We supply small joinery shops and school workshops, and they keep asking us for a floor-standing saw for straight and curved cuts in wood.
Please design a woodworking band saw with its stand, for use by one person in a dry but dusty room.

1. Volume is 3,000 a year. It sells in the middle of the market: cost matters, but not at the expense of square cuts.
2. It cuts work at least 130 mm deep, with at least 300 mm between blade and column.
3. It takes the blade loops we stock: 2,375 mm long, give or take 8 mm, 0.65 mm thick and 4 to 16 mm wide.
4. At the end of the day the user can slacken the blade in one movement, without losing its setting.
5. It has two blade speeds, one of 350 to 500 m/min and one of 650 to 850 m/min, with at least 50 N of pull at the teeth on both.
6. The work surface is at least 300 x 300 mm, 950 to 1,250 mm above the floor, and carries a 25 kg workpiece anywhere on it.
7. It makes bevel cuts to 45 degrees one way and at least 10 degrees the other.
8. It rips parallel to an edge up to 250 mm wide, and cross-cuts at up to 45 degrees either way. Our customers' jigs run on bars of 19 x 9.5 mm.
9. At any depth of cut, no more than 40 mm of the teeth is bare in front above the work.
10. It runs from a 230 V single-phase socket fused at 16 A, and never restarts by itself after a power cut or an overload.
11. It connects to a 100 mm extraction hose.
12. The stand covers no more than 700 x 600 mm of floor and levels on floors 15 mm out. The saw is no higher than 1,900 mm and no heavier than 95 kg.

## Design

## What the blade asks for

A 10 mm blade needs about 100 MPa to run straight. With two strands, each axle carries 10 x 0.65 x 100 x 2 = 1,300 N. I design for 1,400 N. The other loads are 250 N of work at the table's edge and the motor's torque.

## Two wheels, and where they stand

The throat sets the wheel size, because the blade returns beside the column. Wheels of 350 mm over the tyre give 343 mm of throat. The stocked loop then fixes the centres: (2,375 - π x 350.65) / 2 = 637 mm.

| Choice | Taken | Rejected, and why |
|---|---|---|
| Blade path | two 350 mm wheels; bending stress 210,000 x 0.65 / 350 = 390 MPa | three 200 mm wheels: 683 MPa, which tires the blade sooner |
| Frame | two iron castings | welded sheet: it still needs machining after welding, and every boss is an extra piece |
| Speeds | two-step ribbed belt | inverter: slow speed keeps 60 N at the teeth where gearing gives 107 N, and its electronics sit in dust |
| Slackening | cam lever | unscrewing the tension knob: 6.3 mm at 1.5 mm pitch is over four turns, and the setting is lost |

## A C-frame in two castings

The lower casting holds wheel, motor and table; the upper one is column and arm. Two dowels place the joint and one M16 bolt closes it. The blade's pull tips the arm about the joint's inner edge, so the bolt sees 1,400 x 168 / 49 = 4,800 N. That is far below an M16's preload, about 70,000 N in class 8.8.

The lower casting's feet are hollow. Below the lower door each would leave a hole about 35 mm wide and 25 mm high, through which fingers could reach the running blade. A bent plate of 1.2 mm steel, held by an M5 screw, closes each foot to within 2 mm of the door's edge.

The lower wheel overhangs its bearings. At the 19.5 mm relief under the first bearing's front edge the shaft bends with 1,400 x 36 x 32 / (π x 19.5³) = 69 MPa, before the notch is counted, so the relief has a 1 mm radius. The front 6204 carries 1,400 x 105 / 63 = 2,330 N. With a rating of 12.8 kN that gives about 4,100 hours at the fast speed, before belt pull.

## Two speeds from one belt

Steps of 35:128 and 55:114 turn 1,400 rpm into 383 and 675 rpm, or 421 and 743 m/min. The motor's 5.1 N m becomes 107 N and 60 N at the teeth. Both steps need nearly the same belt length, 534 mm at 131 mm centres, so one belt serves. The motor swings on a shoulder screw, and a jack screw tensions the belt.

## Tension, tracking and release

A 224 N/mm spring pushes the wheel slide up; 1,400 N squeezes it 6.3 mm. The slide travels 25 mm down and 6 mm up. The lever turns a cam under a 1.8:1 rocker that carries the tension rod, and lets the rod down by an estimated 9.5 mm. That unloads the spring while the knob's setting stays.

The upper axle sits in a bracket hung on a pin. The pull holds the bracket's tail against the tracking screw with 1,400 x 35 / 71 = 690 N. One turn of this M8 screw tilts the wheel by 1.0 degree.

## Table, guides and fence

The table tilts about a line in its own face at the blade, so the cut stays in the throat. Two trunnions of 58 mm radius slide in machined cradles. A hand-tight M10 knob clamps with roughly 2,000 N. At a friction of 0.15 on both faces of each trunnion, the two hold about 67 N m, against 250 x 0.18 = 45 N m from the work.

Ball bearings guide the blade above and below the table, at both sides and behind. The upper set rides on a 22 mm post. The fence runs on a front rail and locks there with a cam; its far end only rests on the rear rail.

## How the pieces are made

| Pieces | Material | Process | What it asks of the shape |
|---|---|---|---|
| Lower frame, upper arm, table, trunnion bracket | cast iron | sand casting, machining | 3 mm of stock on most machined faces; 1 degree draft |
| Wheels, wheel pulley, guide holders, yokes | aluminium A356 | gravity die casting | stock on seats and bores |
| Wheel slide, tilt bracket, mitre head | aluminium A380 | die casting | thin ribbed walls |
| Trunnions, clamp shoes | zinc | die casting | usable as cast |
| Doors, back cover, hood, column guard | ABS | injection moulding | walls of 2.5 to 3 mm, drafted |
| Stand sides, braces, blade guards, foot plates | steel DC01 | laser, bending | one thickness, open folds |
| Stand top | steel DC01 | drawing | round corners, leaning skirt |
| Foot gussets | steel S235 | stamping | flat, 12,000 a year |
| Lower shaft, upper axle | steel C45 | turning | round steps |
| Rails, fence, carriage | aluminium 6063-T6 | extrusion | constant section |
| Tyres | natural rubber | moulding | crowned ring |

Motor, switch, breaker, bearings, belt, spring, hinges, feet, most of the clamping knobs and the fasteners are bought.

## A switch that stays off

The motor draws 5.4 A. A 6 A breaker, reset by hand, sits ahead of a no-volt release switch. A trip or a power cut drops the switch out, and the saw waits for the green button.

## Order of assembly

1. Build the stand and set the lower frame on it. Screw the plates to the frame's feet before its bolts go in, then add the arm and the hood.
2. Fit shaft, motor, lower wheel and belt.
3. Fit slide, lever, rocker and tension rod; then back cover, upper wheel and doors.
4. Fit the guides and the trunnion bracket, then lay in the blade from the front.
5. Wire the switch. Pass the table's slit over the blade, and close the slit with its taper pin.
6. Add rails, fence and mitre gauge.

## Check against the brief

None of the changes called for below is in the model that follows yet, and all of them hold up its release.

| Need | Verdict |
|---|---|
| 1 Volume, price | processes suit 3,000 a year; not costed, which must be done before release. Square cuts aren't shown: they must be measured on a first saw, with table stop, fence and gauge set |
| 2 Depth, throat | met: 153 mm, under the upper door, and 343 mm |
| 3 Blades | length met: 12 mm longer to 50 mm shorter. Widths of 4 to 16 mm fit, but at 1,400 N a 16 mm blade gets only 67 MPa, so widths over about 11 mm are missed. The widest needs 16 x 0.65 x 100 x 2 = 2,080 N: the tension spring must be stiffer and thicker, in a wider slide, and axles, bearings and release worked out again, since the front bearing's life falls to about 1,250 hours |
| 4 Slackening | to be tested: 9.5 mm of drop against 6.3 mm of squeeze |
| 5 Speeds, pull | speeds met: 421 and 743 m/min. Pull of 107 and 60 N before losses, to be tested |
| 6 Table | size and height met: 356 x 356 mm, at 1,109 mm. Load to be tested |
| 7 Bevels | met: stops at 45 and 15 degrees |
| 8 Ripping, cross-cuts | rip width and angles met: 303 mm; 45 degrees each way. The slot of 19.05 x 9.5 mm leaves a 9.5 mm bar no clearance below, so it must be cut deeper |
| 9 Bare teeth | met while the gap left above the work is no more than 11 mm: about 29 mm plus that gap, of 40 mm allowed |
| 10 Supply | met: 5.4 A, no self-restart |
| 11 Hose | met: spigot tapers from 100 to 98.6 mm |
| 12 Stand, size, mass | met: 612 x 500 mm; height 1,695 mm, or about 1,735 mm with the feet fully out; about 38 mm of levelling. Mass 83 kg, to be weighed |

Weak spots I accept or leave open:

- The doors have no interlock and the motor has no brake. Each door must get a switch that cuts the live ahead of the no-volt switch; the switches' seats, what works them on the doors and their leads to the switch box have to be worked out. The blade's run-down must be timed, and a brake motor ordered if it takes over 10 seconds, at some cost in price and weight; its brake needs a hand release, so that the wheels still turn by hand for tracking.
- On the slow step the 35 mm pulley passes less than the motor's full output, so the belt slips first in a heavy cut. The 50 N of need 5 take 50 x 421 / 60 = 350 W there, and 620 W on the fast step: the belt's rating must be worked out for both, and belt and pulleys given more ribs if it falls short.
- The upper blade guard covers front and right only. The teeth can still be touched from the left: it needs a left wing, whose room beside the guide has to be found.
- The wheels' bearings are sealed against dust, but the orders for guide bearings, motor, switch and breaker name no such protection. It must be added to all four.
- Beyond about 176 mm of rip width the work overhangs the table's left edge.
- Changing a blade means taking off the lower blade guard and its two screws.

design.py (build123d, millimetres) builds the pieces and their assembly, and ends with product, the parts list, where each made piece names the folder of its shop programs. Its other words: bodies: what moves as one, the first standing still; joins: how the copies of a body hold; joints: a tree, each at 0 in the pose drawn; after: joints that move first; stops: copies that meet at the end of a range; couples: gears, screws, belts and cables; followers: pushed along until they touch; springs: their two ends; order: each copy with the way it comes from, and how far; show: about six seconds of the product at work; pushed: stays until it is moved on; in_place: wound, tied or threaded where it sits; limbs: a latch, tab or flap that bends as part of its piece; carries: the load of its use; yearly: how many are made in a year; spec: the ratings, loads, sizes and flows of such a product; drives: what moves each axis; tools: tool points with their payload; harnesses: wires and cables with their ends, holds and runs, cut to length. Part 1 of 6:

FILE: design.py
"""14 inch woodworking band saw with a cast iron frame, on a sheet steel stand."""

import functools
import math

from build123d import *


CUT = Mode.SUBTRACT
UP, DOWN, FRONT, BACK, LEFT, RIGHT = (0, 0, 1), (0, 0, -1), (0, -1, 0), (0, 1, 0), (-1, 0, 0), (1, 0, 0)
SIDES = (1, -1)
DRAFT, SAND_STOCK, CHILL_STOCK, DIE_STOCK = 1, 3, 2, 0.6
PITCH = {4: 0.7, 5: 0.8, 6: 1, 8: 1.25, 10: 1.5, 12: 1.75, 16: 2}
TAP_DRILL = {4: 3.3, 5: 4.2, 6: 5, 8: 6.8, 10: 8.5, 16: 14}

# Sizes of standard parts
FLATS = {4: 7, 6: 10, 8: 13, 10: 16, 12: 18, 16: 24}
BEARINGS = {"608": (8, 12.5, 22, 7), "6200": (10, 16.4, 30, 9), "6202": (15, 21.4, 35, 11), "6204": (20, 28.6, 47, 14)}
WASHER_T, SUNK_HEAD_D, BRASS_INSERT_D, HANDLE_INSERT_L, KNOB_INSERT_L = 1.6, 9, 7, 12, 24
TRACKING_STUD, POST_LOCK_STUD, TABLE_KNOB_SOCKET = 74, 39, 20
LOCK_WASHER_T, GIB_SCREW_L, GIB_TIP_D, GIB_TIP_OUT, GIB_TIP_L = 2, 16, 4, 2, 3.7
SHOULDER_SCREW_D = 10  # shoulder diameter, h8
SHOULDER_SCREW_L = 10  # shoulder length, +0.25 / 0
SHOULDER_SCREW_M = 8  # thread, major diameter
SHOULDER_SCREW_PITCH = 1.25  # thread pitch
SHOULDER_SCREW_B = 13  # thread length below the shoulder, neck included
SHOULDER_SCREW_NECK = 6.25  # neck diameter between thread and shoulder
SHOULDER_SCREW_NECKW = 2.8  # neck length, without thread
SHOULDER_SCREW_RELIEF = 2  # grinding relief under the head, where the shoulder doesn't guide
SHOULDER_SCREW_HEAD = 16  # head diameter
SHOULDER_SCREW_K = 7  # head height
SHOULDER_SCREW_HEX = 5  # hexagon socket, across flats
SHOULDER_SCREW_SOCKET = 4.2  # socket depth

# Stand
STAND_HEIGHT, STAND_Y, SPLAY = 625, 134, 5
STAND_HALF_X, STAND_HALF_Y, STAND_CORNER = 306, 250, 25  # at the panels' lower edge
PANEL_BOTTOM, PANEL_TOP, PANEL_T, PANEL_BEND = 16, 615, 1.5, 3
LEG_WIDTH, LEG_LIP = 107, 20
TOP_T, TOP_SKIRT, TOP_EDGE = 2, 45, 8
TOP_BOLT_XS, TOP_BOLT_Z, BOLT_SQUARE = (165, 210), 597, 6.6
BRACE_BOTTOM = 383
BRACE_BOLT_ZS, BRACE_BOLT_IN = (410, 540), 12
STIFFENER_L, STIFFENER_W, STIFFENER_H = 476, 50, 25
GUSSET_Z, GUSSET_T, GUSSET_LEG, GUSSET_HOLE = 19, 3, 100, 10.5
FOOT_IN, FOOT_D, FOOT_H = 28, 42, 14

# Wheels and blade; the blade's middle plane is y = 0, the wheels' axes lie in x = 0
WHEEL_R, RIM_R, TYRE_SEAT_R, RIM_INNER_R = 175, 173, 172, 166  # nominal 14 inch
WHEEL_HALF, TYRE_HALF, TYRE_CROWN = 13, 11.5, 0.7
TYRE_GRIP = 0.3  # moulded so much under its seat's radius
HUB_D, HUB_FRONT, HUB_BACK, WHEEL_STOCK = 50, -17, 15, 1.5
HUB_BORE, HUB_GROOVE, HUB_CLIP_T = 34.99, 37, 1.5  # N7 for 6202, grooves DIN 472
PULLEY_SPIGOT, WHEEL_KEY, MOTOR_KEY = 44, (6, 3.5, 2.8), (5, 3, 2.3)  # keys DIN 6885: width, depth in shaft and in hub
SPOKES, SPOKE_PATH, LOWER_WHEEL_TURN = 6, ((0, 18), (25, 95), (1, 174)), -13
SPOKE_HALF, SPOKE_SIDE, SPOKE_CROWN, SPOKE_WEB, WINDOW_CORNER = 10, 2, 6.5, 22, 6
WEB_HALF, HUB_WEB_FLATS, HUB_WEB_TURN, RIM_WEB_R = 2.5, 100, 12, 149
LOWER_Z, WHEEL_CENTRES = 846, 637
UPPER_Z = LOWER_Z + WHEEL_CENTRES
BLADE_W, BLADE_T, TOOTH_DEPTH, TOOTH_PITCH = 10, 0.65, 1.5, 25.4 / 6
BLADE_X = WHEEL_R + BLADE_T / 2
UPPER_BEARING_YS = (HUB_FRONT, HUB_BACK - BEARINGS["6202"][3])
HUB_CLIP_YS = (HUB_FRONT + BEARINGS["6202"][3], UPPER_BEARING_YS[1] - HUB_CLIP_T)

# Lower frame; heights from the lower wheel's axis
TUB_HALF, TUB_FRONT, TUB_BACK, TUB_TOP, TUB_BOTTOM, TUB_WALL, TUB_EDGE = 190, 15, 102, 155, -190, 7, 6
TUB_FLOOR, FRAME_PARTING = TUB_BACK - TUB_WALL, TUB_BACK - TUB_EDGE - 0.5
SOLE, DECK, JOINT = STAND_HEIGHT - LOWER_Z, 157, 194
SAW_FOOT_X, SAW_FOOT_W, SAW_FOOT_T, SAW_FOOT_YS, SAW_BOLT_YS, SAW_BOLT_HOLE, BOLT_FLAT = 138, 58, 14, (-37, 143), (-22, 128), 9, 25
COLUMN_IN, COLUMN_OUT, COLUMN_FRONT, COLUMN_BACK = -168, -261, 39, 104
FRAME_BOLT, FRAME_DOWELS, FRAME_FLANGE, STUB_FLANGE, FRAME_BOLT_HOLE = (-217, 71.5), ((-245, 58), (-187, 85)), 18, 26, 17.5
DOWEL_DEPTH, DOWEL_PRESS, DOWEL_SLIP = 12, 7.98, 8.03
DECK_XS, DECK_YS, DECK_THREAD = (58, 176), (23, 99), 18
DECK_DOWEL_L, DECK_DOWEL_DEPTH, DECK_DOWEL_PRESS, DECK_DOWEL_SLIP = 16, 10, 5.99, 6.03
SHAFT_D, SHAFT_BEARING_YS, SHAFT_COLLAR_Y = 20, (35, 98), 19
HOUSING_YS, HOUSING_RIB_Y, HOUSING_BORE, HOUSING_CORE, HOUSING_GROOVE, HOUSING_CLIP_T = (29, 112), 58, 47.01, 43, 49.5, 1.75  # H7 for 6204, grooves DIN 472
HINGE_THREAD, EAR_THREAD, CLIP_THREAD = 11, 15, 12
TOOLING_AT, TOOLING_HOLE = (-148, 64), 6.6
PORT_FLANGE, PORT_AT, PORT_D, PORT_SCREW_R, PORT_SCREW_ANGLES = 3, (100, -81), 100, 58, (100, 220, 340)
FOOT_PLATE_YS, FOOT_PLATE_GAP, FOOT_PLATE_SCREW = (-9, TUB_FRONT - 0.5), 2, (128, 1)  # the gap is left below the lower door
FOOT_PLATE = ((142.5, -210), (142.5, -199), (129.8, -170), (101, -170), (101, -194.5), (110, -201), (110, -210))
HOUSING_CLIP_YS = (SHAFT_BEARING_YS[0] + BEARINGS["6204"][3], SHAFT_BEARING_YS[0] - HOUSING_CLIP_T)  # they locate the front bearing; the rear one floats

# Drive: two-step ribbed belt, section PJ
MOTOR_CENTRES, MOTOR_BEARING, MOTOR_FACE = 131, 232, 104
MOTOR_BOLT_R, MOTOR_PIVOT_ANGLE, MOTOR_SWING = 60, 280, (-4.5, 8)  # the swing takes up a long belt, and slackens it by 10 for a change of speed
MOTOR_PIVOT_PLAY = 0.1  # the pivot is a shoulder screw, which stays tight while the motor swings
MOTOR_SEAT, MOTOR_PIVOT_HOLE = MOTOR_FACE - SHOULDER_SCREW_L + MOTOR_PIVOT_PLAY, SHOULDER_SCREW_D + MOTOR_PIVOT_PLAY
MOTOR_PAD_D, MOTOR_OPENING, MOTOR_SLOT_W, MOTOR_SPOT_D = 144, 94, 8.4, 20
MOTOR_D, MOTOR_LENGTH, MOTOR_COWL, MOTOR_SHAFT_D, MOTOR_SHAFT_FILLET, MOTOR_SPIGOT, MOTOR_SHIELD_R = 156, 237, 62, 14, 1, 70, 75
JACK_ANGLE, JACK_Y, JACK_LUG_RS, JACK_LUG_W = -27, 133, (86, 100), 26  # the screw that tensions the belt; places from the motor's axis
MOTOR_GLAND, GLAND_LENGTH, MOTOR_THREAD = (-49, 100, 100), 18, 16
STEP_YS, MOTOR_STEPS, WHEEL_STEPS = (24, 39), (35, 55), (128, 114)
RIBS, RIB_PITCH, RIB_DEPTH = 6, 2.34, 2
PULLEY_FRONT, PULLEY_BACK, PULLEY_SET_Y, PULLEY_HUB_D, PULLEY_MOUTH_D = 16, 56, 51, 38, 16.4
PULLEY_WEB_Y, PULLEY_SCREW_R, PULLEY_SCREW_ANGLES = 21, 42, (14, 134, 254)
SHAFT_CLIP_Y = SHAFT_BEARING_YS[1] + BEARINGS["6204"][3]
WHEEL_KEY_Y, WHEEL_KEY_L, MOTOR_KEY_Y, MOTOR_KEY_L = -12, 28, 29, 25
SHAFT_FITS, SHAFT_THREAD = (19.98, 20.01, 20), 20  # g6 for the wheel, k5 and j5 for the bearings
SHAFT_RELIEF_D, SHAFT_RELIEF_R, SHAFT_RELIEF_W, SHAFT_WAIST = 19.5, 1, 2.5, (51, 96)
SHAFT_RELIEFS = ((SHAFT_COLLAR_Y - SHAFT_RELIEF_W, SHAFT_COLLAR_Y), (SHAFT_BEARING_YS[0], SHAFT_BEARING_YS[0] + SHAFT_RELIEF_W), SHAFT_WAIST)
SHAFT_GROOVE = (SHAFT_CLIP_Y, SHAFT_CLIP_Y + 1.3, 19)  # DIN 471
SHAFT_SPACER_DS = (21, 25)  # a tube between the inner rings
STEP_EDGE, STEP_END = sum(STEP_YS) / 2, STEP_YS[1] + 7.5

# Upper arm, tension and tracking; heights from the upper wheel's axis
ARM_WALL, ARM_EDGE, ARM_NOSE_HALF = 6.5, 10, 16.5
CORE_PRINTS, CORE_PRINT_D, COVER_THREAD = ((-105, -145), (95, -128)), 24, 14
POST_Y, POST_D, POST_LENGTH, POST_BOSS, POST_LOCK_Z, POST_LOCK_FACE = 70, 22, 240, (-153, -91), -125, 99
POST_BOSS_D, LOCK_PAD_W, PLUNGER_Z, PLUNGER_L, PLUNGER_BALL = 39, 26, -140, 16, 4.5
HORN_IN, HORN_OUT, HORN_FRONT, HORN_BACK, HORN_TOP = 37.5, 66, 27, 55, 30
WAY_OUT, WAY_FRONT, WAY_BACK, WAY_CUTTER, WAY_END = 43.5, 35, 43, 40, -66
SLIDE_BOTTOM, SLIDE_TOP, SLIDE_BACK, SLIDE_TRAVEL, SLIDE_RISE = -55, 35, 73, 25, 6
TILT_PIN, TILT_BACK, TRACK_AT = (35, 26), 39, (20, -45)
ROD_Y, ROD_ENDS, ROD_THREAD_TOP = 58, (-91, 199), 20
SPRING_SEAT, SPRING_FREE, SPRING_RATE, SPRING_SQUEEZE, TENSION_NUT_W, TENSION_NUT_H = 29, 32, 224, 4, 20, 20
SPRING_FITTED = SPRING_FREE - SPRING_SQUEEZE
LINK_X, LINK_T, LINK_HALF, LINK_BOLT_ZS = 56, 6, 9.5, (-4, 17)
LINK_KNEE, ROCKER_X = 38, 76  # the post is cranked, so that the lever lets the rod down by 9.5, more than the spring is ever squeezed
ROCKER_Z, ROCKER_HALF, ROCKER_T, ROCKER_TOP, ROLLER_X, ROLLER_D = 57, 13, 2.5, 12.5, -60, 12
CAM_AT, CAM_T, CAM_ARM_HALF, LEVER_AT, LEVER_LENGTH = (-55, 17), 10, 8.5, (-45, 8, -8), 150
COLLAR_H, KNOB_Z, KNOB_PIN = 24, 175, 7
ARM_FOOT = JOINT - WHEEL_CENTRES
SPRING_POCKET, SPRING_BOX, TONGUE_OUT = 10.3, 14, WAY_OUT - 0.15  # half widths
TONGUE_YS, TONGUE_TOP, SLIDE_PARTING, SLIDE_WEB = (WAY_FRONT + 0.1, WAY_BACK - 0.1), 20, (WAY_FRONT + WAY_BACK) / 2, WAY_BACK + 4
TRACK_THREAD, BUSH_SEAT, ROD_HOLE = (SLIDE_BACK - 16, SLIDE_BACK + 1), 14, 11.5
TILT_EAR, TILT_HOLE, AXLE_SEAT, AXLE_COLLAR = 29.8, 8.06, 15, HUB_BACK + 3
TAIL_RIB_XS, EAR_RIB_EDGES = (4, 9.5), (((9.5, 1), (25.5, 13)), ((6, 8), (19.5, 16)))  # the tilt bracket's ribs run from its hub to the tail and to each ear
HUB_RIB_Y, HUB_RIB_ROOT, TAIL_RIB_TOE, EAR_RIB_TOE = AXLE_COLLAR + 0.5, 8, 38, 26
SCALE_PLATE, SCALE_SLOT, SCALE_T = (-11, 11, -53, 10, 2), (-2.5, 2.5, -46, 2, 2.4), 0.5
SCALE_TICKS, TICK_LENGTH = [(-6, SPRING_SEAT - SPRING_FREE - TENSION_NUT_H + squeeze) for squeeze in range(2, 7)], 5
AXLE_END, AXLE_RELIEF, AXLE_RELIEF_D = HUB_FRONT - 7, (HUB_FRONT, HUB_FRONT + 3), 9.6
COLLAR_Z = ROCKER_Z + ROCKER_TOP
ROD_D, ROD_PIN_D, ROD_PIN_ZS = 10, 3, (COLLAR_Z + 14, KNOB_Z + KNOB_PIN)
COLLAR_D, COLLAR_BORE, PIVOT_HOLE, CAM_BORE = 28, 10.2, 8.2, 12
ROCKER_HOLES, ROCKER_EYE, ROCKER_RIM, ROCKER_TOE = ((0, 0), (ROLLER_X - ROCKER_X, 0)), 14, 9, 6.5
ROCKER_ENDS = (ROLLER_X - ROCKER_X - ROCKER_RIM, ROCKER_RIM)
CAM_LAND, LEVER_WINDOW, CAM_STOCK = ROCKER_Z - CAM_AT[1] - ROLLER_D / 2, 19, 0.45
LEVER_D, LEVER_THREAD = 10, (-18, 10)
GRIP_SOCKET, GRIP_LENGTH = 68, 92
KNOB_SOCKET = 14

# Wheel covers; an outline is half width, crown, corner radius, flat, belly and belly radius, from the wheel's axis
COVER_WALL, COVER_RIM, COVER_BACK = 2.5, 16, 37.5
COVER_OUTLINE, COVER_DISH, COVER_WINDOW_D, COVER_WINDOW_Z = (193.5, 183, 137, -192, -221, 185), (-89, 89, -100, 148, 27), 92, -20
UPPER_DOOR_OUTLINE, UPPER_PANEL_OUTLINE = (197, 188, 136, -191, -221, 190), (172, 162, 118, -158, -187, 165)
LOWER_DOOR_OUTLINE, LOWER_PANEL_OUTLINE = (197, 197, 143, -164, -184, 260), (172, 182, 129, -135, -156, 300)
DOOR_RIM, DOOR_FACE, DOOR_RAISE, LOWER_DOOR_SHIFT = 26, -21, 9, -12.5
HINGE_X, HINGE_Y, HINGE_LENGTH, KNUCKLE_D, LEAF_T = -196, 25, 200, 5, 1
HINGE_SCREW_ZS, FIXED_SCREW_OUT, DOOR_SCREW_OUT = (-85, 0, 85), 15, 12
UPPER_HINGE_Z, LOWER_HINGE_Z, UPPER_DOOR_OPEN, LOWER_DOOR_OPEN = -67, 50, 114, 108
CATCH_X, CATCH_Y, UPPER_CATCH_Z, LOWER_CATCH_Z, STUD_SEAT, BALL_Y = 166, 15, -139, 116, -23, -5
EAR_X, UPPER_EAR_Z, LOWER_EAR_Z, EAR_T = -157, -146, 122, 3
COVER_SCREWS = ((55, -16), (-55, -16))
DOOR_CROWN = DOOR_FACE - DOOR_RAISE
KNOB_SEAT, KNOB_SEAT_D, KNOB_BOSS_D = DOOR_CROWN + 3, 18, 44
DOOR_SCREW_HOLE, FIELD_DEPTH, PANEL_SLOPE, PANEL_BLEND, DISH_SLOPE, DISH_BLEND = 4.5, 1.5, 32, 8, 51, 6
ROOF_EDGE, ROOF_NOTCH_Y, ROOF_NOTCH_XS = 10, -13, (-189, -166, -153)  # the lower door's top rim, and its notch for the column guard
BLADE_NOTCH, BLADE_NOTCH_ANGLE = (150, 142), 113

# Hood over the lower wheel; it carries the lower door's roof on to the frame
HOOD_WALL, HOOD_PLAY, HOOD_LEFT, HOOD_BAY, HOOD_FLANGE_Z, HOOD_SLOT = 3, 1.5, -167.5, 116, 138, 6
HOOD_SCREWS = [(hand * 126, 147) for hand in SIDES]
HOOD_FLANGE_Y, HOOD_SHELF = TUB_FRONT - HOOD_WALL, BLADE_NOTCH[1] + HOOD_PLAY + HOOD_WALL

# Door knobs, catches and the column guard
DOOR_KNOB_R, DOOR_KNOB_H, DOOR_KNOB_STEM, DOOR_STEM_R, DIMPLE_R, DIMPLE_DEPTH = 19, 32.5, 22, 8, 13, 2.5
STUD_FLATS, STUD_HEXAGON, STUD_CONE, STUD_NECK, STUD_BALL, STUD_THREAD, STUD_RELIEF, STUD_RELIEF_D = 14, 3, 9, 6.5, 10.5, 23, 2, 4.6
CATCH_D, CATCH_T, CATCH_W, CATCH_GAP, CATCH_HOLE, CATCH_ROOT, CATCH_SPREAD = 19, 2.5, 8, 11, 5.3, 3.5, 4
CATCH_BARB = ((CATCH_GAP, -1), (8.6, 2.4), (8.6, 3.6), (CATCH_GAP, 8))  # the gap between the prongs, and the reach past the ball
CHANNEL_STEP, CHANNEL_TOP, CHANNEL_FRONT, CHANNEL_PARTING, EAR_R, EAR_LENGTH = DECK + 10, WHEEL_CENTRES + UPPER_EAR_Z, -27, COVER_BACK - COVER_WALL, 13, 26
CHANNEL_BACKS, CHANNEL_NECK = (13.8, 27, 21), CHANNEL_TOP - 26
CHANNEL_EARS = ((LOWER_EAR_Z, TUB_FRONT, CHANNEL_BACKS[0]), (CHANNEL_TOP, CHANNEL_PARTING, CHANNEL_BACKS[2]))

# Blade guides; places from the blade's middle at the side rollers' height
UPPER_GUIDE_Z, LOWER_GUIDE_Z = 1274, 1048
ROLLER_OUT, ROLLER_FRONT, ECCENTRIC = 11 + BLADE_T / 2 + 0.1, -1, 1
YOKE_FRONT, YOKE_BACK, YOKE_HALF, PINCH_AT = 12, 23, 21.5, (17.5, 7)
SHANK_XS, SHANK_HALF, SHANK_END = (-10, 1), 6, 66
THRUST_X, THRUST_RISE, THRUST_FRONT, THRUST_SHAFT_D = -12, 28, 5.3, 12
HOLDER_FRONT, HOLDER_BACK, HOLDER_SIDE, HOLDER_EDGE = 33, 56, 8, 1
THUMB_Y, THRUST_THUMB_YS = 39, {1: 46, -1: 39}  # the thrust bearing lies above (1) or below (-1) the rollers
YOKE_STUD_X, THRUST_STUD_RISE, STUD_END, ADJUSTER_Y, GUIDE_TRAVEL = 7.5, 25, 87, 61, 5
RING_ZS, GUARD_BOLT_Y, GUARD_BOLT_ZS, GUARD_T = (34, 56), 42, (17, 49), 1.2
RING_D, SET_BOLT, SET_BOSS_D, SET_BOSS_X = 38, (POST_Y, sum(RING_ZS) / 2), 13, 22
THUMB_BOSS_X, THUMB_BOSS_HALF, SHANK_BOSS_X, SHANK_BOSS_HALF, HOLDER_WEB_X, THRUST_BOSS_R = 14, 7.5, -13.5, 11, -7, 11
HOLDER_PARTING, GUARD_THREAD, GUARD_DRILLED = HOLDER_BACK - HOLDER_EDGE - 0.5, 11, 12.5
ADJUSTING_STUD_L = 40
STUD_FLOOR = STUD_END - ADJUSTING_STUD_L - 2  # the studs are set with thread locker
RING_CORE = (POST_D - CHILL_STOCK, (0, POST_Y))
SHANK_WAY = (SHANK_XS[0] - 0.05, SHANK_XS[1] + 0.05, -SHANK_HALF - 0.05, SHANK_HALF + 0.05)
DECK_BELOW_GUIDE, HOLDER_FOOT, HOLDER_SPOT_D = LOWER_Z + DECK - LOWER_GUIDE_Z, (-31, HOLDER_SIDE + 1, HOLDER_FRONT - 1, 97), 14
ADJUSTER_FLANGE, ADJUSTER_D, ADJUSTER_NECK, ADJUSTER_KNURL, ADJUSTER_RECESS, KNURL_TEETH = 2, 17, (6, 11), (9, 16), (15, 10.5), 30
ADJUSTER_GROOVE, YOKE_NOTCH, THRUST_GROOVE_D = (ADJUSTER_Y - 0.05, ADJUSTER_Y + ADJUSTER_FLANGE + 0.05), 2.5, 6.6  # takes the adjusting nut's flange
YOKE_ZS, PINCH_SLIT, PINCH_HOLE, ECCENTRIC_D, ECCENTRIC_THREAD = (-11, 12), 1, 5.3, 8, 9.5
POST_FLAT, POST_GROOVE_W, POST_GROOVE_START, POST_PLAY = POST_D / 2 - 1.5, 8.2, 30, 0.05

# Blade guards
LOWER_GUARD_YS, LOWER_GUARD_Z, LOWER_GUARD_THREAD = (38, 50), -16, 10.5
GUARD_LEFT, GUARD_SIDE, GUARD_FACE, GUARD_JOGGLE, GUARD_REAR, GUARD_ZS = -4, 11.2, -12, (17, 24), 47, (16, 212)
GUARD_NOTCH, GUARD_WINDOW, GUARD_SLOT, GUARD_HOOK_HOLE = (35, 24, 34), (-6, 13, 27, 33.5), (12, 3.2), (-1, 201)
LOWER_GUARD_FACE, LOWER_GUARD_LEFT, LOWER_GUARD_WING, ROLLER_GAP, ROLLER_HEAD_GAP, THRUST_GAP = -16, -7, 11, 13.5, 6, 16.5
LOWER_GUARD_ZS, LOWER_GUARD_RIDGE = (LOWER_Z + HOOD_SHELF + HOOD_PLAY - LOWER_GUIDE_Z, 54), 1  # from the hood to the table's throat

# Table; places from the tilt axis, which lies in its face at the blade
TABLE_Z, TABLE_SIZE, TABLE_MID, TABLE_T, TABLE_RIM, TABLE_PAD = 1109, 356, (1.5, 3), 7, 36, -22
TABLE_FRONT, TABLE_BACK, TABLE_RIGHT = TABLE_MID[1] - TABLE_SIZE / 2, TABLE_MID[1] + TABLE_SIZE / 2, TABLE_MID[0] + TABLE_SIZE / 2
TILT_RANGE, INSERT_D, INSERT_T, SLIT_Y, SLIT_W, TABLE_PIN_Z = (-15, 45), 70, 3, 10, 1.6, -16
SLOT_X, SLOT_W, SLOT_DEPTH = 93, 19.05, 9.5  # 3/4 x 3/8 inch mitre slot
TRUNNION_YS, TRUNNION_R, TRUNNION_T, TRUNNION_SCREW_X = (-72, 128), 58, 5, 64
SHOE_SEAT, CRADLE_BOTTOM, BRACKET_FOOT_TOP = -48, -87, -94
BRACKET_BOLTS, SPINE_XS, STOP_Y, STOP_HALF = ((-100, 40), (-100, 82)), (-65, -37), 45, 7
LOWER_HOLDER_BOLTS, LOWER_HOLDER_FOOT = ((-22, 70), (-22, 88)), 7
BRACKET_DOWELS, LOWER_HOLDER_DOWELS = ((-82, 34), (-82, 90)), ((-7, 63), (-7, 90))
TRUNNION_SCREWS = [(hand * TRUNNION_SCREW_X, y) for y in TRUNNION_YS for hand in SIDES]
STOP_HEIGHT, STOP_T, STOP_HOLE, STOP_THREAD, STOP_SHOULDER = 42, 11.5, 8.1, 20, 12
STOP_X, STOP_PIVOT_Z = SPINE_XS[0] - STOP_SHOULDER + STOP_T / 2, BRACKET_FOOT_TOP + STOP_HALF
TABLE_PADS, TABLE_PAD_SIZE, TABLE_PIN_BOSS, TRUNNION_THREAD = (*TRUNNION_SCREWS, (STOP_X, STOP_Y)), (30, 20, 3), 35, 13
INSERT_PIN_X, INSERT_PIN_D, INSERT_PIN_L = -32, 3, 6  # keeps the insert's slot on the blade
TABLE_LEFT, THROAT_D, T_SLOT_W, T_SLOT_H = TABLE_RIGHT - TABLE_SIZE, 50, 24, 3.2
FRONT_CORNER_R, REAR_CORNER_R, TABLE_PIN_D, TABLE_PIN_HALF, TABLE_PIN_HEAD = 22, 6, 8, 22, (12, 7)
TABLE_PIN_TAPER, TABLE_PIN_PILOT, TABLE_RELIEF = 50, 7.5, (-100, 30, 7)  # taper 1:50; the left rim is relieved over the lower door
TABLE_PIN_SEAT = (TABLE_PIN_D - TABLE_PIN_PILOT) * TABLE_PIN_TAPER
TABLE_RIB_X, TABLE_RIB_YS, TABLE_RIB_T, SLOT_RIB_W, SLOT_RIB_FOOT, INSERT_SLOT = -110, (-112, -44, 88), 5, 35, -16, (-2, 4.5, -13, 13)
TRUNNION_HALF, TRUNNION_ROOM, TRUNNION_END, TILT_STEP, TICK_DEPTH = 14, 11.2, TRUNNION_SCREW_X + 8, 5, 0.3
SHOE_TOP, SHOE_SIZE = SHOE_SEAT + 3, (24, 20.6)
POINTER_Z, POINTER_T, POINTER_THREAD, CRADLE_HALF, CRADLE_XS, CRADLE_TOP, PIVOT_THREAD = -72, 1, 8.5, 15.5, (-26, 14), -50, 16
BRACKET_SOLE, BRACKET_FOOT_X, BRACKET_FOOT_YS = LOWER_Z + DECK - TABLE_Z, -115, (25, 99)

# Rip fence and its rails; places from the tilt axis
RAIL_ENDS, RAIL_NOSE, RAIL_HEEL, RAIL_TOP = (-364, 185), -276, -220, -17
REAR_RAIL_ENDS, REAR_RAIL_SIZE, REAR_RAIL_TOP = (-346, 188), 25, -10
RAIL_SCREW_XS, RAIL_SCREW_Z = (-130, 135), -26
FENCE_X, FENCE_W, FENCE_H, FENCE_T, FENCE_YS, FENCE_LIFT = -87, 40, 50, 2.5, (-323, 220), 0.5
FENCE_SCREWS = [(FENCE_X + side * 9.5, y) for y in (-303, -226) for side in SIDES]
CARRIAGE_XS, CARRIAGE_T, GLIDE_XS, GLIDE_Y, CURSOR_AT = (-107, 96), 5, (-50, 40), -241, (70, -254)
FENCE_SPACER_T, FENCE_SPACER_YS = 2, (-311, -215)  # it keeps the carriage under the table's face, clear of the work
GIB_XS, GIB_Z, GIB_GAP = (-97, 86), -25, 1  # two screws in the carriage's lip square the fence and set the clamp's grip
CLAMP_X, CLAMP_PIN, CLAMP_CAM_R, CLAMP_THROW, SHOE_PIN = -5, (-316, -28), 11.5, 3.5, (-294, -12)
RAIL_WEB, RAIL_WALL, RAIL_HOLE, KEY_HOLE, REAR_RAIL_T = 5, 3, 6.6, 11, 2
RAIL_SECTION = ((RAIL_NOSE, -39, 1), (RAIL_NOSE, -30, 1), (RAIL_NOSE + 8, RAIL_TOP - 3, 3), (RAIL_NOSE + 18, RAIL_TOP, 3), (RAIL_HEEL, RAIL_TOP, 3), (RAIL_HEEL, -56, 3), (-194, -56, 3),
                (TABLE_FRONT - RAIL_WEB, -46, 3), (TABLE_FRONT - RAIL_WEB, RAIL_TOP - 1, 1), (TABLE_FRONT, RAIL_TOP - 1, 1), (TABLE_FRONT, -49, 3), (-191, -62, 3), (RAIL_NOSE + 24, -62, 3),
                (RAIL_NOSE + 8, -53, 3))
RAIL_VOID = ((RAIL_NOSE + RAIL_WALL, -38, 3), (RAIL_NOSE + RAIL_WALL, -31, 3), (RAIL_NOSE + 10, RAIL_TOP - 5.5, 3), (RAIL_NOSE + 19, RAIL_TOP - RAIL_WALL, 3),
             (RAIL_HEEL - RAIL_WALL, RAIL_TOP - RAIL_WALL, 3), (RAIL_HEEL - RAIL_WALL, -58.5, 3), (RAIL_NOSE + 25, -58.5, 3), (RAIL_NOSE + 10, -50.5, 3))
RIP_ZERO, RIP_SCALE, RIP_TICK_Y, RIP_TICK_DEPTH = CURSOR_AT[0] - FENCE_X - FENCE_W / 2, 340, RAIL_NOSE + 17, 0.15
RIP_TICKS = (12, 6, 6, 6, 6, 9, 6, 6, 6, 6)  # the lengths of one centimetre's ticks, which run in over the rail's bevel
CAP_T, CAP_SPIGOT, CAP_WALL, CAP_PLAY, PLUG_GRIP = 2.5, 10, 2, 0.3, 0.04
REAR_GLIDE_Y, GLIDE_HOLE, GLIDE_HOLE_DEPTH, CURSOR_WINDOW = TABLE_BACK + REAR_RAIL_SIZE / 2, 6, 3.5, (18, 28, 4.5)
CARRIAGE_FRONT, CARRIAGE_BACK, CARRIAGE_TOP = FENCE_YS[0] - CAP_T, RAIL_HEEL + 8, FENCE_LIFT - FENCE_SPACER_T
CARRIAGE_UNDER, CLAMP_HALF, CLAMP_ROOM_END, FENCE_THREAD = CARRIAGE_TOP - CARRIAGE_T, 9, -280, 12
CARRIAGE_SECTION = ((CARRIAGE_FRONT, CARRIAGE_TOP, 2), (CARRIAGE_FRONT, -37, 3), (-309, -37, 3), (-304, -24, 2), (-287, -17, 2), (-285, CARRIAGE_UNDER, 2), (RAIL_HEEL - 12, CARRIAGE_UNDER, 1),
                    (RAIL_HEEL - 11, -11, 1), (RAIL_HEEL - 2, -11, 1), (RAIL_HEEL + GIB_GAP, -15, 1), (RAIL_HEEL + GIB_GAP, -32, 1), (CARRIAGE_BACK, -32, 1), (CARRIAGE_BACK, CARRIAGE_TOP, 2))
CARRIAGE_VOID = ((CARRIAGE_FRONT + 3, -13, 1), (CARRIAGE_FRONT + 3, -21, 1), (-308, -21, 1), (-299.5, -17, 1), (-299.5, -10.5, 0.5), (-309, -10.5, 1), (-313, -13, 1))
CARRIAGE_PORTS = ((8, CLAMP_PIN), (6, SHOE_PIN), (6, (CARRIAGE_FRONT + 7, -7.5)), (6, (RAIL_HEEL + 2.5, -7.5)))
GLIDE_H, GLIDE_R, GLIDE_WALL, GLIDE_PEG, GLUE_GAP = FENCE_LIFT - REAR_RAIL_TOP, 7, 2.5, 3, 0.05
LENS_BRIM, LENS_RIM, LENS_SPIGOT = 3, 2, 1
HANDLE_DROOP, CLAMP_SIDE, CLAMP_HOLE, HANDLE_ENDS = 8, CLAMP_HALF - 0.2, 8.2, (-20, -116)
HANDLE_THREAD, HANDLE_STUD_END, HANDLE_STUD_L = 10.5, -101.5, 90
SHOE_HEEL, SHOE_WALL, SHOE_RIB_Z = CLAMP_PIN[0] + CLAMP_THROW + CLAMP_CAM_R, 3, -33
PAD_SIZE, PAD_T, PAD_Z, PAD_SEAT = (16, 9), 4, -34.5, RAIL_NOSE - 3.1  # squeezed when locked

# Mitre gauge
MITRE_Y, MITRE_R, MITRE_SLOT_R, MITRE_T, MITRE_SWING, MITRE_BAR_YS = -102, 68, 46, 15, 45, (-85, 170)
MITRE_POINTER_Y, MITRE_BAR_W, MITRE_PIN_SEAT, MITRE_PIVOT = -MITRE_R - 9, 19, 5.98, 6.05
SLOT_WASHER_Y, SLOT_WASHER_Z, SLOT_WASHER_D, SLOT_WASHER_T, MITRE_REBATE = MITRE_BAR_YS[1] - 12, -6.5, 23, 2.8, MITRE_BAR_YS[1] - 25
MITRE_HALF, MITRE_WALL, MITRE_FACE, MITRE_TOP, MITRE_SHELL, MITRE_RIBS = 72, 21, 32, 47, 3, (-48, -24, 0, 24)
MITRE_BEVEL, MITRE_NOTCH, PROTRACTOR_R, PROTRACTOR_TOP, PROTRACTOR_STEP = ((MITRE_HALF, 26), (54, 44)), (36, 46, 30), 59, 17, 5
MITRE_HANDLE_H, MITRE_HANDLE_R, MITRE_FLUTES = 73, 13, 8

# Switch box on the column; places from the middle of its back
SWITCH_AT, SWITCH_BOX, SWITCH_WALL = (-222, COLUMN_FRONT, 1153), (56, 44, 106), 2.5
LID_SCREW_Z, BOX_SCREW_Z, BUTTON_Z, CORD_XS, CORD_Y, CORD_D = 43, 62, 11, (-11, 11), -18, 7.1
CLIP_Y, CLIP_ZS, CLIP_REACH, CLIP_W, CLIP_T = 64, (1015, 993), 11, 10, 1.2
CLIP_RISE = CORD_D / 2 + CLIP_T
TERMINAL_X, TERMINAL_ZS, EARTH_Z, PLUG_AT = 10, (6, -10), 27, (245, 410)
BOX_U, BOX_FRONT, BOX_V = SWITCH_BOX[0] / 2, -SWITCH_BOX[1], SWITCH_BOX[2] / 2
LID_FACE, CORD_HOLE = BOX_FRONT - SWITCH_WALL, 12.7
LID_PILOT_D, LID_PILOT_DEPTH, LID_LIP, LID_LIP_T, LID_PLAY = 2.9, 12, 2, 1.4, 0.2
LID_SCREWS = [(0, side * LID_SCREW_Z) for side in SIDES]
SWITCH_SIZE, SWITCH_DEPTH, BEZEL_SIZE, BEZEL_T, BUTTON_SIZE, BUTTON_RISE, BUTTON_TRAVEL = (34, 42), 24, (48, 54), 6, (28, 18), 6, 3
BREAKER_AT, BREAKER_NECK_D, BREAKER_NECK_H, BREAKER_NUT_H, RESET_D, RESET_RISE = (-15.5, -13.5), 10, 9, 5, 6, 3
BREAKER_BODY, BREAKER_DEPTH, BREAKER_TAB_Y, BREAKER_PITCH, BREAKER_HOLE, RESET_TRAVEL = (11, 19, 1), 25, 5, 0.75, 10.3, 2
PLUG_D, PLUG_LENGTH = 39.5, 62


def polar(radius, angle, about=(0, 0)):
    return about[0] + radius * math.cos(math.radians(angle)), about[1] + radius * math.sin(math.radians(angle))


# Hole patterns and slopes that follow from the sizes
MOTOR_AT = polar(MOTOR_CENTRES, MOTOR_BEARING)
MOTOR_BOLTS = [polar(MOTOR_BOLT_R, MOTOR_PIVOT_ANGLE + turn, MOTOR_AT) for turn in (0, 180)]
PORT_SCREWS = [polar(PORT_SCREW_R, angle, PORT_AT) for angle in PORT_SCREW_ANGLES]
MOTOR_SLOT = (MOTOR_BOLTS[0], 2 * MOTOR_BOLT_R, MOTOR_PIVOT_ANGLE - 180 - MOTOR_SWING[0], MOTOR_SWING[0] - MOTOR_SWING[1])
SLOPE = math.tan(math.radians(DRAFT))
LEAN = math.tan(math.radians(SPLAY))
SLANT = 1 / math.cos(math.radians(SPLAY))
SAW_BOLTS = [(hand * SAW_FOOT_X, y) for hand in SIDES for y in SAW_BOLT_YS]
LOWER_HINGE_SCREWS = [(HINGE_X + FIXED_SCREW_OUT, LOWER_HINGE_Z + z) for z in HINGE_SCREW_ZS]
DECK_DOWELS = [(BLADE_X + x, y) for x, y in (*BRACKET_DOWELS, *LOWER_HOLDER_DOWELS)]
LOWER_EARS = ((EAR_X, LOWER_EAR_Z), (CATCH_X, LOWER_CATCH_Z))
UPPER_EARS = ((EAR_X, UPPER_EAR_Z), (CATCH_X, UPPER_CATCH_Z))
HORN_SCREWS = [CAM_AT, *[(LINK_X, z) for z in LINK_BOLT_ZS]]
BOX_SCREWS = [(SWITCH_AT[0], SWITCH_AT[2] - UPPER_Z + side * BOX_SCREW_Z) for side in SIDES]
EARTH_SCREW = (SWITCH_AT[0], SWITCH_AT[2] - UPPER_Z + EARTH_Z)
PULLEY_SCREWS = [polar(PULLEY_SCREW_R, angle) for angle in PULLEY_SCREW_ANGLES]
MOTOR_TAPS = [polar(MOTOR_BOLT_R, MOTOR_PIVOT_ANGLE + turn) for turn in (0, 180)]


# Features. A sketch across x has the coordinates (y, z), across y (x, z), across z (x, y).

def across(axis, at):
    return {"x": Plane.YZ.offset(at), "y": Plane.XZ.offset(-at), "z": Plane.XY.offset(at)}[axis]


def outline(*corners):
    """A face through corners (u, v) or (u, v, radius)."""
    face = Face(Wire.make_polygon([corner[:2] for corner in corners]))
    for u, v, radius in (corner for corner in corners if len(corner) == 3):
        face = face.fillet_2d(radius, [face.vertices().sort_by_distance((u, v, 0))[0]])
    return face if face.normal_at().Z > 0 else -face


def both_halves(*corners):
    """The corners of a right half, followed by their mirror images."""
    return [*corners, *[(-corner[0], *corner[1:]) for corner in reversed(corners)]]


def oblong(u0, u1, v0, v1, radius=0):
    return outline(*[(u, v, radius) if radius else (u, v) for u, v in ((u0, v0), (u1, v0), (u1, v1), (u0, v1))])


def centred(width, height, radius=0):
    return oblong(-width / 2, width / 2, -height / 2, height / 2, radius)


def disc(d, at=(0, 0)):
    return Face(Wire.make_circle(d / 2, Plane(origin=(*at, 0))))


def arc_slot(about, radius, start, sweep_angle, width):
    with BuildSketch() as slot:
        with BuildLine(mode=Mode.PRIVATE):
            path = CenterArc(about, radius, start, sweep_angle)
        SlotArc(path, width)
    return slot.face()


def shrunk(face, by):
    return Face(face.outer_wire().offset_2d(-by, Kind.INTERSECTION))


def sharp_corners(sketch):
    """The vertices at which two edges meet at an angle."""
    ways = lambda vertex: [edge % end for edge in sketch.edges() for end in (0, 1) if (edge @ end - Vector(vertex)).length < 0.001]
    return [vertex for vertex in sketch.vertices() if Vector.cross(*ways(vertex)).length > 0.1]


def bent_strip(thickness, radius, *corners):
    """The section of a bent sheet whose left side runs through the corners."""
    points = [Vector(*corner) for corner in corners]
    rights = [(b - a).normalized().rotate(Axis.Z, -90) for a, b in zip(points, points[1:])]
    left, right = [], []
    for point, before, after in zip(points, [rights[0], *rights], [*rights, rights[-1]]):
        turn, far = before.cross(after).Z, point + (before + after) * thickness / (1 + before.dot(after))
        left.append((point.X, point.Y, *[radius + thickness * (turn < 0)] * bool(turn)))
        right.append((far.X, far.Y, *[radius + thickness * (turn > 0)] * bool(turn)))
    return outline(*left, *reversed(right))


def prism(face, axis, start, end, mode=Mode.ADD, draft=0):
    """Extrudes a sketch along an axis; with draft it narrows from start to end."""
    plane, length = across(axis, start), abs(end - start)
    face = face if face.normal_at().Z > 0 else -face
    solid = Solid.extrude(face, (0, 0, length))
    if draft:
        solid = solid.draft(solid.faces().filter_by(lambda side: abs(side.normal_at().Z) < 0.5), Plane.XY, draft)
    if (end > start) == (axis == "y"):
        solid = solid.mirror(Plane.XY)
    add(plane * solid, mode=mode)


def parted(face, axis, parting, *ends, mode=Mode.ADD, draft=DRAFT):
    """Extrudes a sketch from the parting of a mould; it narrows toward each end."""
    for end in ends:
        prism(face, axis, parting, end, mode, draft)


def block(x0, x1, y0, y1, z0, z1, mode=Mode.ADD):
    with Locations(((x0 + x1) / 2, (y0 + y1) / 2, (z0 + z1) / 2)):
        Box(abs(x1 - x0), abs(y1 - y0), abs(z1 - z0), mode=mode)


def boss(d, axis, start, end, *places, mode=Mode.ADD):
    plane = across(axis, (start + end) / 2)
    with Locations(*[plane.location * Pos(*place) for place in places or [(0, 0)]]):
        Cylinder(d / 2, abs(end - start), mode=mode)


def bore(d, axis, start, end, *places):
    boss(d, axis, start, end, *places, mode=CUT)


def blind_thread(d, axis, mouth, end, *places):
    """A tapped hole, drilled two pitches deeper than its thread."""
    bore(d, axis, mouth, end, *places)
    bore(TAP_DRILL[d], axis, end, end + math.copysign(2 * PITCH[d], end - mouth), *places)


def turned(axis, *corners, mode=Mode.ADD):
    """Revolves corners (radius, place along the axis) about that axis."""
    plane, about = {"x": (Plane.YX, Axis.X), "y": (Plane.XY, Axis.Y), "z": (Plane.XZ, Axis.Z)}[axis]
    revolve(plane * outline(*corners), about, mode=mode)


def turned_at(place, axis, *corners, mode=Mode.ADD):
    with BuildPart(mode=Mode.PRIVATE) as body:
        turned(axis, *corners)
    add(Pos(across(axis, 0).from_local_coords(place)) * body.part, mode=mode)


def hollow(face, axis, mouth, floor, draft, radius):
    """A moulded pocket with a round edge at its floor."""
    with BuildPart(mode=Mode.PRIVATE) as room:
        prism(face, axis, mouth, floor, draft=draft)
        fillet(room.faces().sort_by(getattr(Axis, axis.upper()))[-1 if floor > mouth else 0].edges(), radius)
    add(room.part, mode=CUT)


def cast_pad(face, axis, wall, end, draft, radius):
    """A pad that stands on a flat wall, with a fillet round its foot."""
    way = math.copysign(1, end - wall)
    with BuildPart(mode=Mode.PRIVATE) as pad:
        prism(shrunk(face, -radius), axis, wall, wall - 2 * way)
        prism(face, axis, wall - way, end, draft=draft)
        fillet(pad.edges(Select.NEW), radius)
    add(pad.part)


def blend(axis, *sections, mode=Mode.ADD):
    """A ruled loft through sections (place along the axis, sketch)."""
    loft([across(axis, at) * face for at, face in sections], ruled=True, mode=mode)


def hexagon(flats):
    return outline(*[polar(flats / math.sqrt(3), 60 * k) for k in range(6)])


def seat(x, y, z, way):
    """The place of a standard part whose own z points that way."""
    return Plane(origin=(x, y, z), x_dir=Vector(0, 1, 0).cross(Vector(way)) if abs(way[1]) < 0.5 else (1, 0, 0), z_dir=way).location


# Standard parts

def shank(d, length):
    turned("z", (0, 0), (d / 2, 0), (d / 2, 0.6 - length), (d / 2 - 0.6, -length), (0, -length))


def chamfered_hexagon(flats, height):
    prism(hexagon(flats), "z", 0, height)
    turned("z", (0, 0), (0.49 * flats, 0), (0.6 * flats, 0.06 * flats), (0.6 * flats, height - 0.06 * flats), (0.49 * flats, height), (0, height), mode=Mode.INTERSECT)


def make_hex_bolt(d, length):
    with BuildPart() as bolt:
        chamfered_hexagon(FLATS[d], {6: 4, 8: 5.3, 10: 6.4, 16: 10}[d])
        shank(d, length)
    return bolt.part


def make_cap_screw(d, length):
    head, key = {5: (8.5, 4), 6: (10, 5), 8: (13, 6)}[d]
    with BuildPart() as screw:
        turned("z", (0, 0), (head / 2, 0), (head / 2, d, 0.5), (0, d))
        prism(hexagon(key), "z", d / 2, d, CUT)
        shank(d, length)
    return screw.part


def make_button_screw(d, length):
    head, height, key = {6: (10.5, 3.3, 4), 8: (14, 4.4, 5)}[d]
    with BuildPart() as screw:
        turned("z", (0, 0), (head / 2, 0), (head / 2, 0.2 * height), (0.38 * head, 0.75 * height, d / 2), (0.22 * head, height), (0, height))
        prism(hexagon(key), "z", height / 3, height, CUT)
        shank(d, length)
    return screw.part


def make_pan_screw(d, length):
    head, height = {3.5: (6.6, 2.9), 4: (8, 3.1), 5: (9.5, 3.7)}[d]
    with BuildPart() as screw:
        turned("z", (0, 0), (head / 2, 0), (head / 2, height, 0.55 * height), (0, height))
        with Locations((0, 0, height)), PolarLocations(0, 2, angular_range=180):
            Box(d, 0.2 * d, height, mode=CUT)
        shank(d, length)
    return screw.part


def make_sunk_screw():
    with BuildPart() as screw:
        turned("z", (0, 0), (SUNK_HEAD_D / 2, 0), (0, -SUNK_HEAD_D / 2))
        shank(4, 8)
        prism(hexagon(2.5), "z", -1.5, 0, CUT)
    return screw.part


def make_brass_insert(length):
    with BuildPart() as insert:
        boss(BRASS_INSERT_D, "z", -length, 0)
        bore(6, "z", -length, 0)
    return insert.part


def make_set_screw(d, length):
    with BuildPart() as screw:
        shank(d, length)
        chamfer(screw.edges().group_by(Axis.Z)[-1], 0.6)
        prism(hexagon(d / 2), "z", -d / 2, 0, CUT)
    return screw.part


def make_ball_plunger():
    """Its sprung ball brakes the guide post while the lock is loose; the ball's tip lies at the origin."""
    with BuildPart() as plunger:
        add(Pos(0, 0, PLUNGER_L + 1) * make_set_screw(8, PLUNGER_L))
        with Locations((0, 0, PLUNGER_BALL / 2)):
            Sphere(PLUNGER_BALL / 2)
    return plunger.part


def make_carriage_bolt():
    """Its square is shorter than the two sheets that it clamps."""
    with BuildPart() as bolt:
        turned("z", (0, 0), (7.1, 0), (7.1, 0.6), (3.5, 3.4, 6), (0, 3.4))
        block(-3, 3, -3, 3, -3, 0)
        shank(6, 12)
    return bolt.part


def make_stop_pivot():
    with BuildPart() as screw:
        turned("z", (0, 5.5), (6.5, 5.5, 0.5), (6.5, 0), (4, 0), (4, -STOP_SHOULDER), (3, -STOP_SHOULDER), (3, -23), (0, -23))
        prism(hexagon(4), "z", 2, 5.5, CUT)
    return screw.part

def make_shoulder_screw_screw():
    down = (Align.CENTER, Align.CENTER, Align.MAX)
    with BuildPart() as screw:
        with Locations((0, 0, SHOULDER_SCREW_L + SHOULDER_SCREW_K)):
            Cylinder(SHOULDER_SCREW_HEAD / 2, SHOULDER_SCREW_K, align=down)
        chamfer(screw.edges().group_by(Axis.Z)[-1], 0.04 * SHOULDER_SCREW_HEAD)
        with BuildSketch(Plane.XY.offset(SHOULDER_SCREW_L + SHOULDER_SCREW_K)):
            RegularPolygon(SHOULDER_SCREW_HEX / 2, 6, major_radius=False)
        extrude(amount=-SHOULDER_SCREW_SOCKET, mode=Mode.SUBTRACT)
        with Locations((0, 0, SHOULDER_SCREW_L)):
            Cylinder(0.47 * SHOULDER_SCREW_D, SHOULDER_SCREW_RELIEF, align=down)
        with Locations((0, 0, SHOULDER_SCREW_L - SHOULDER_SCREW_RELIEF)):
            Cylinder(SHOULDER_SCREW_D / 2, SHOULDER_SCREW_L - SHOULDER_SCREW_RELIEF, align=down)  # the ground shoulder
        chamfer(screw.edges().group_by(Axis.Z)[0], 0.03 * SHOULDER_SCREW_D)
        Cylinder(SHOULDER_SCREW_NECK / 2, SHOULDER_SCREW_NECKW, align=down)
        with Locations((0, 0, -SHOULDER_SCREW_NECKW)):
            Cylinder(SHOULDER_SCREW_M / 2, SHOULDER_SCREW_B - SHOULDER_SCREW_NECKW, align=down)  # the thread, at its major diameter
        chamfer(screw.edges().group_by(Axis.Z)[0], 0.6 * SHOULDER_SCREW_PITCH)
    return screw.part


def make_gib_screw():
    """A set screw with a nylon tip, whose end lies at the origin."""
    with BuildPart() as screw:
        add(Pos(0, 0, GIB_SCREW_L) * make_set_screw(8, GIB_SCREW_L - GIB_TIP_OUT))
        bore(GIB_TIP_D, "z", 0, GIB_TIP_L)
    return screw.part


def make_gib_tip():
    with BuildPart() as tip:
        boss(GIB_TIP_D, "z", 0, GIB_TIP_L)
        chamfer(tip.edges().sort_by(Axis.Z)[0], 0.3)
    return tip.part


def make_lock_washer():
    """DIN 7980 for M8, pressed flat."""
    with BuildPart() as washer:
        add(make_ring(8.1, 12.7, LOCK_WASHER_T))
        block(0, 7, -0.2, 0.2, 0, LOCK_WASHER_T, CUT)
    return washer.part


def make_thumb_screw(length):
    """Spade head; the tip lies at the origin."""
    with BuildPart() as screw:
        turned("z", (0, 0), (2.4, 0), (3, 0.6), (3, length), (1, length + 3), (0, length + 3))
        boss(14, "y", -1.3, 1.3, (0, length + 6.5))
        with Locations(*[(0, side * 1.3, length + rib) for side in SIDES for rib in (4.5, 7, 9.5)]):
            Box(14, 0.6, 0.8, mode=CUT)
    return screw.part


def make_nut(d, height, flange=0):
    with BuildPart() as nut:
        chamfered_hexagon(FLATS[d], height)
        if flange:
            turned("z", (0, 0), (flange / 2, 0), (flange / 2, 1), (0, 3.5))
        bore(d, "z", 0, height)
    return nut.part


def make_lock_nut(d, hexagon_h, height):
    collar = 0.47 * FLATS[d]
    with BuildPart() as nut:
        chamfered_hexagon(FLATS[d], hexagon_h)
        turned("z", (0, hexagon_h), (collar, hexagon_h), (collar, height, 0.9), (0, height))
        bore(d, "z", 0, height)
    return nut.part


def make_disc_spring():
    """DIN 2093 C16, squeezed between the table stop and the trunnion bracket"""
    thickness, cone = 0.4, 0.3
    with BuildPart() as spring:
        turned("z", (8, 0), (8, thickness), (4.1, cone + thickness), (4.1, cone))
    return spring.part


def make_wing_nut():
    with BuildPart() as nut:
        turned("z", (0, 0), (7, 0), (5.5, 7), (0, 7))
        prism(outline(*both_halves((5, 1), (16, 7, 3), (14, 15, 3), (5, 6.5))), "y", -1.3, 1.3)
        bore(8, "z", 0, 15)
    return nut.part


def make_ring(inside, outside, length):
    """A washer, spacer or sleeve that stands on z = 0."""
    with BuildPart() as ring:
        boss(outside, "z", 0, length)
        bore(inside, "z", 0, length)
    return ring.part


def make_pin(d, length):
    with BuildPart() as pin:
        boss(d, "z", 0, length)
        chamfer(pin.edges().filter_by(GeomType.CIRCLE), 0.4)
    return pin.part


def make_inner_ring(number):
    inside, shoulder, _, width = BEARINGS[number]
    return make_ring(inside, shoulder, width)


def make_outer_ring(number):
    _, shoulder, outside, width = BEARINGS[number]
    with BuildPart() as ring:
        boss(outside, "z", 0, width)
        chamfer(ring.edges().filter_by(GeomType.CIRCLE), 0.3)
        bore(shoulder + 0.2, "z", 0, width)
        for face in (0, width):
            bore(0.87 * outside, "z", face - 0.3, face + 0.3)
    return ring.part


def make_shaft_circlip():
    """DIN 471, 20 x 1.2, in its groove."""
    inner, back, lug, gap, hole = 9.5, 2.6, 4, 3.6, 2
    eye = (gap + lug) / 2
    with BuildPart() as clip:
        with BuildSketch() as flat:
            with Locations((0, 0.2 * back)):
                Circle(inner + 0.8 * back)
            with Locations(*[(side * eye, -0.6 * inner) for side in SIDES]):
                Rectangle(lug, inner + lug, align=(Align.CENTER, Align.MAX))
            Circle(inner + lug, mode=Mode.INTERSECT)
            Circle(inner, mode=CUT)
            Rectangle(gap, inner + 2 * lug, align=(Align.CENTER, Align.MAX), mode=CUT)
            fillet(flat.vertices(), 0.15 * back)
            with Locations(*[(side * eye, -math.sqrt((inner + lug - hole) ** 2 - eye ** 2)) for side in SIDES]):
                Circle(hole / 2, mode=CUT)
        extrude(amount=1.2)
    return clip.part


def make_bore_circlip(d):
    """DIN 472, in its groove."""
    outer, back, lug, gap, hole, thickness = {35: (HUB_GROOVE / 2, 3.4, 5.4, 6.8, 2.5, HUB_CLIP_T), 47: (HOUSING_GROOVE / 2, 4.4, 6.4, 7.3, 2.5, HOUSING_CLIP_T)}[d]
    reach = outer - lug + hole
    turn = math.degrees(math.asin((gap / 2 + hole) / reach))
    with BuildPart() as clip:
        with BuildSketch() as flat:
            Circle(outer + back)
            with Locations((0, -0.2 * back)):
                Circle(outer - 0.8 * back, mode=CUT)
            with Locations(Rot(0, 0, turn) * Pos(-gap / 4, -outer)):
                Rectangle(2 * hole + gap / 2, 2 * lug)
            mirror(about=Plane.YZ)
            Circle(outer, mode=Mode.INTERSECT)
            Rectangle(gap, 2 * outer, align=(Align.CENTER, Align.MAX), mode=CUT)
            fillet(flat.vertices(), 0.2 * back)
            with Locations(*[polar(reach, side * turn - 90) for side in SIDES]):
                Circle(hole / 2, mode=CUT)
        extrude(amount=thickness)
    return clip.part


def make_tension_spring():
    coils = 6
    with BuildPart() as spring:
        add(make_ring(10.5, 19.2, SPRING_FITTED))
        with BuildSketch(Plane.XZ):
            with Locations(*[(9.6, SPRING_FITTED * k / coils) for k in range(1, coils)]):
                Rectangle(2.6, 0.25 * SPRING_FITTED / coils)
        revolve(axis=Axis.Z, mode=CUT)
    return spring.part


def keyseat(width, y0, y1):
    with BuildSketch() as slot:
        with Locations((0, (y0 + y1) / 2)):
            SlotOverall(y1 - y0, width, rotation=90)
    return slot.face()


def make_key(width, length):
    with BuildPart() as key:
        prism(keyseat(width, 0, length), "z", 0, width)
    return key.part


def lobes_outline(d, lobes, inset=0):
    with BuildSketch() as star:
        Circle(d / 2 - inset)
        with PolarLocations(0.83 * d, lobes):
            Circle(0.4 * d + inset, mode=CUT)
        fillet(star.vertices(), 3.5 - inset)
    return star.face()
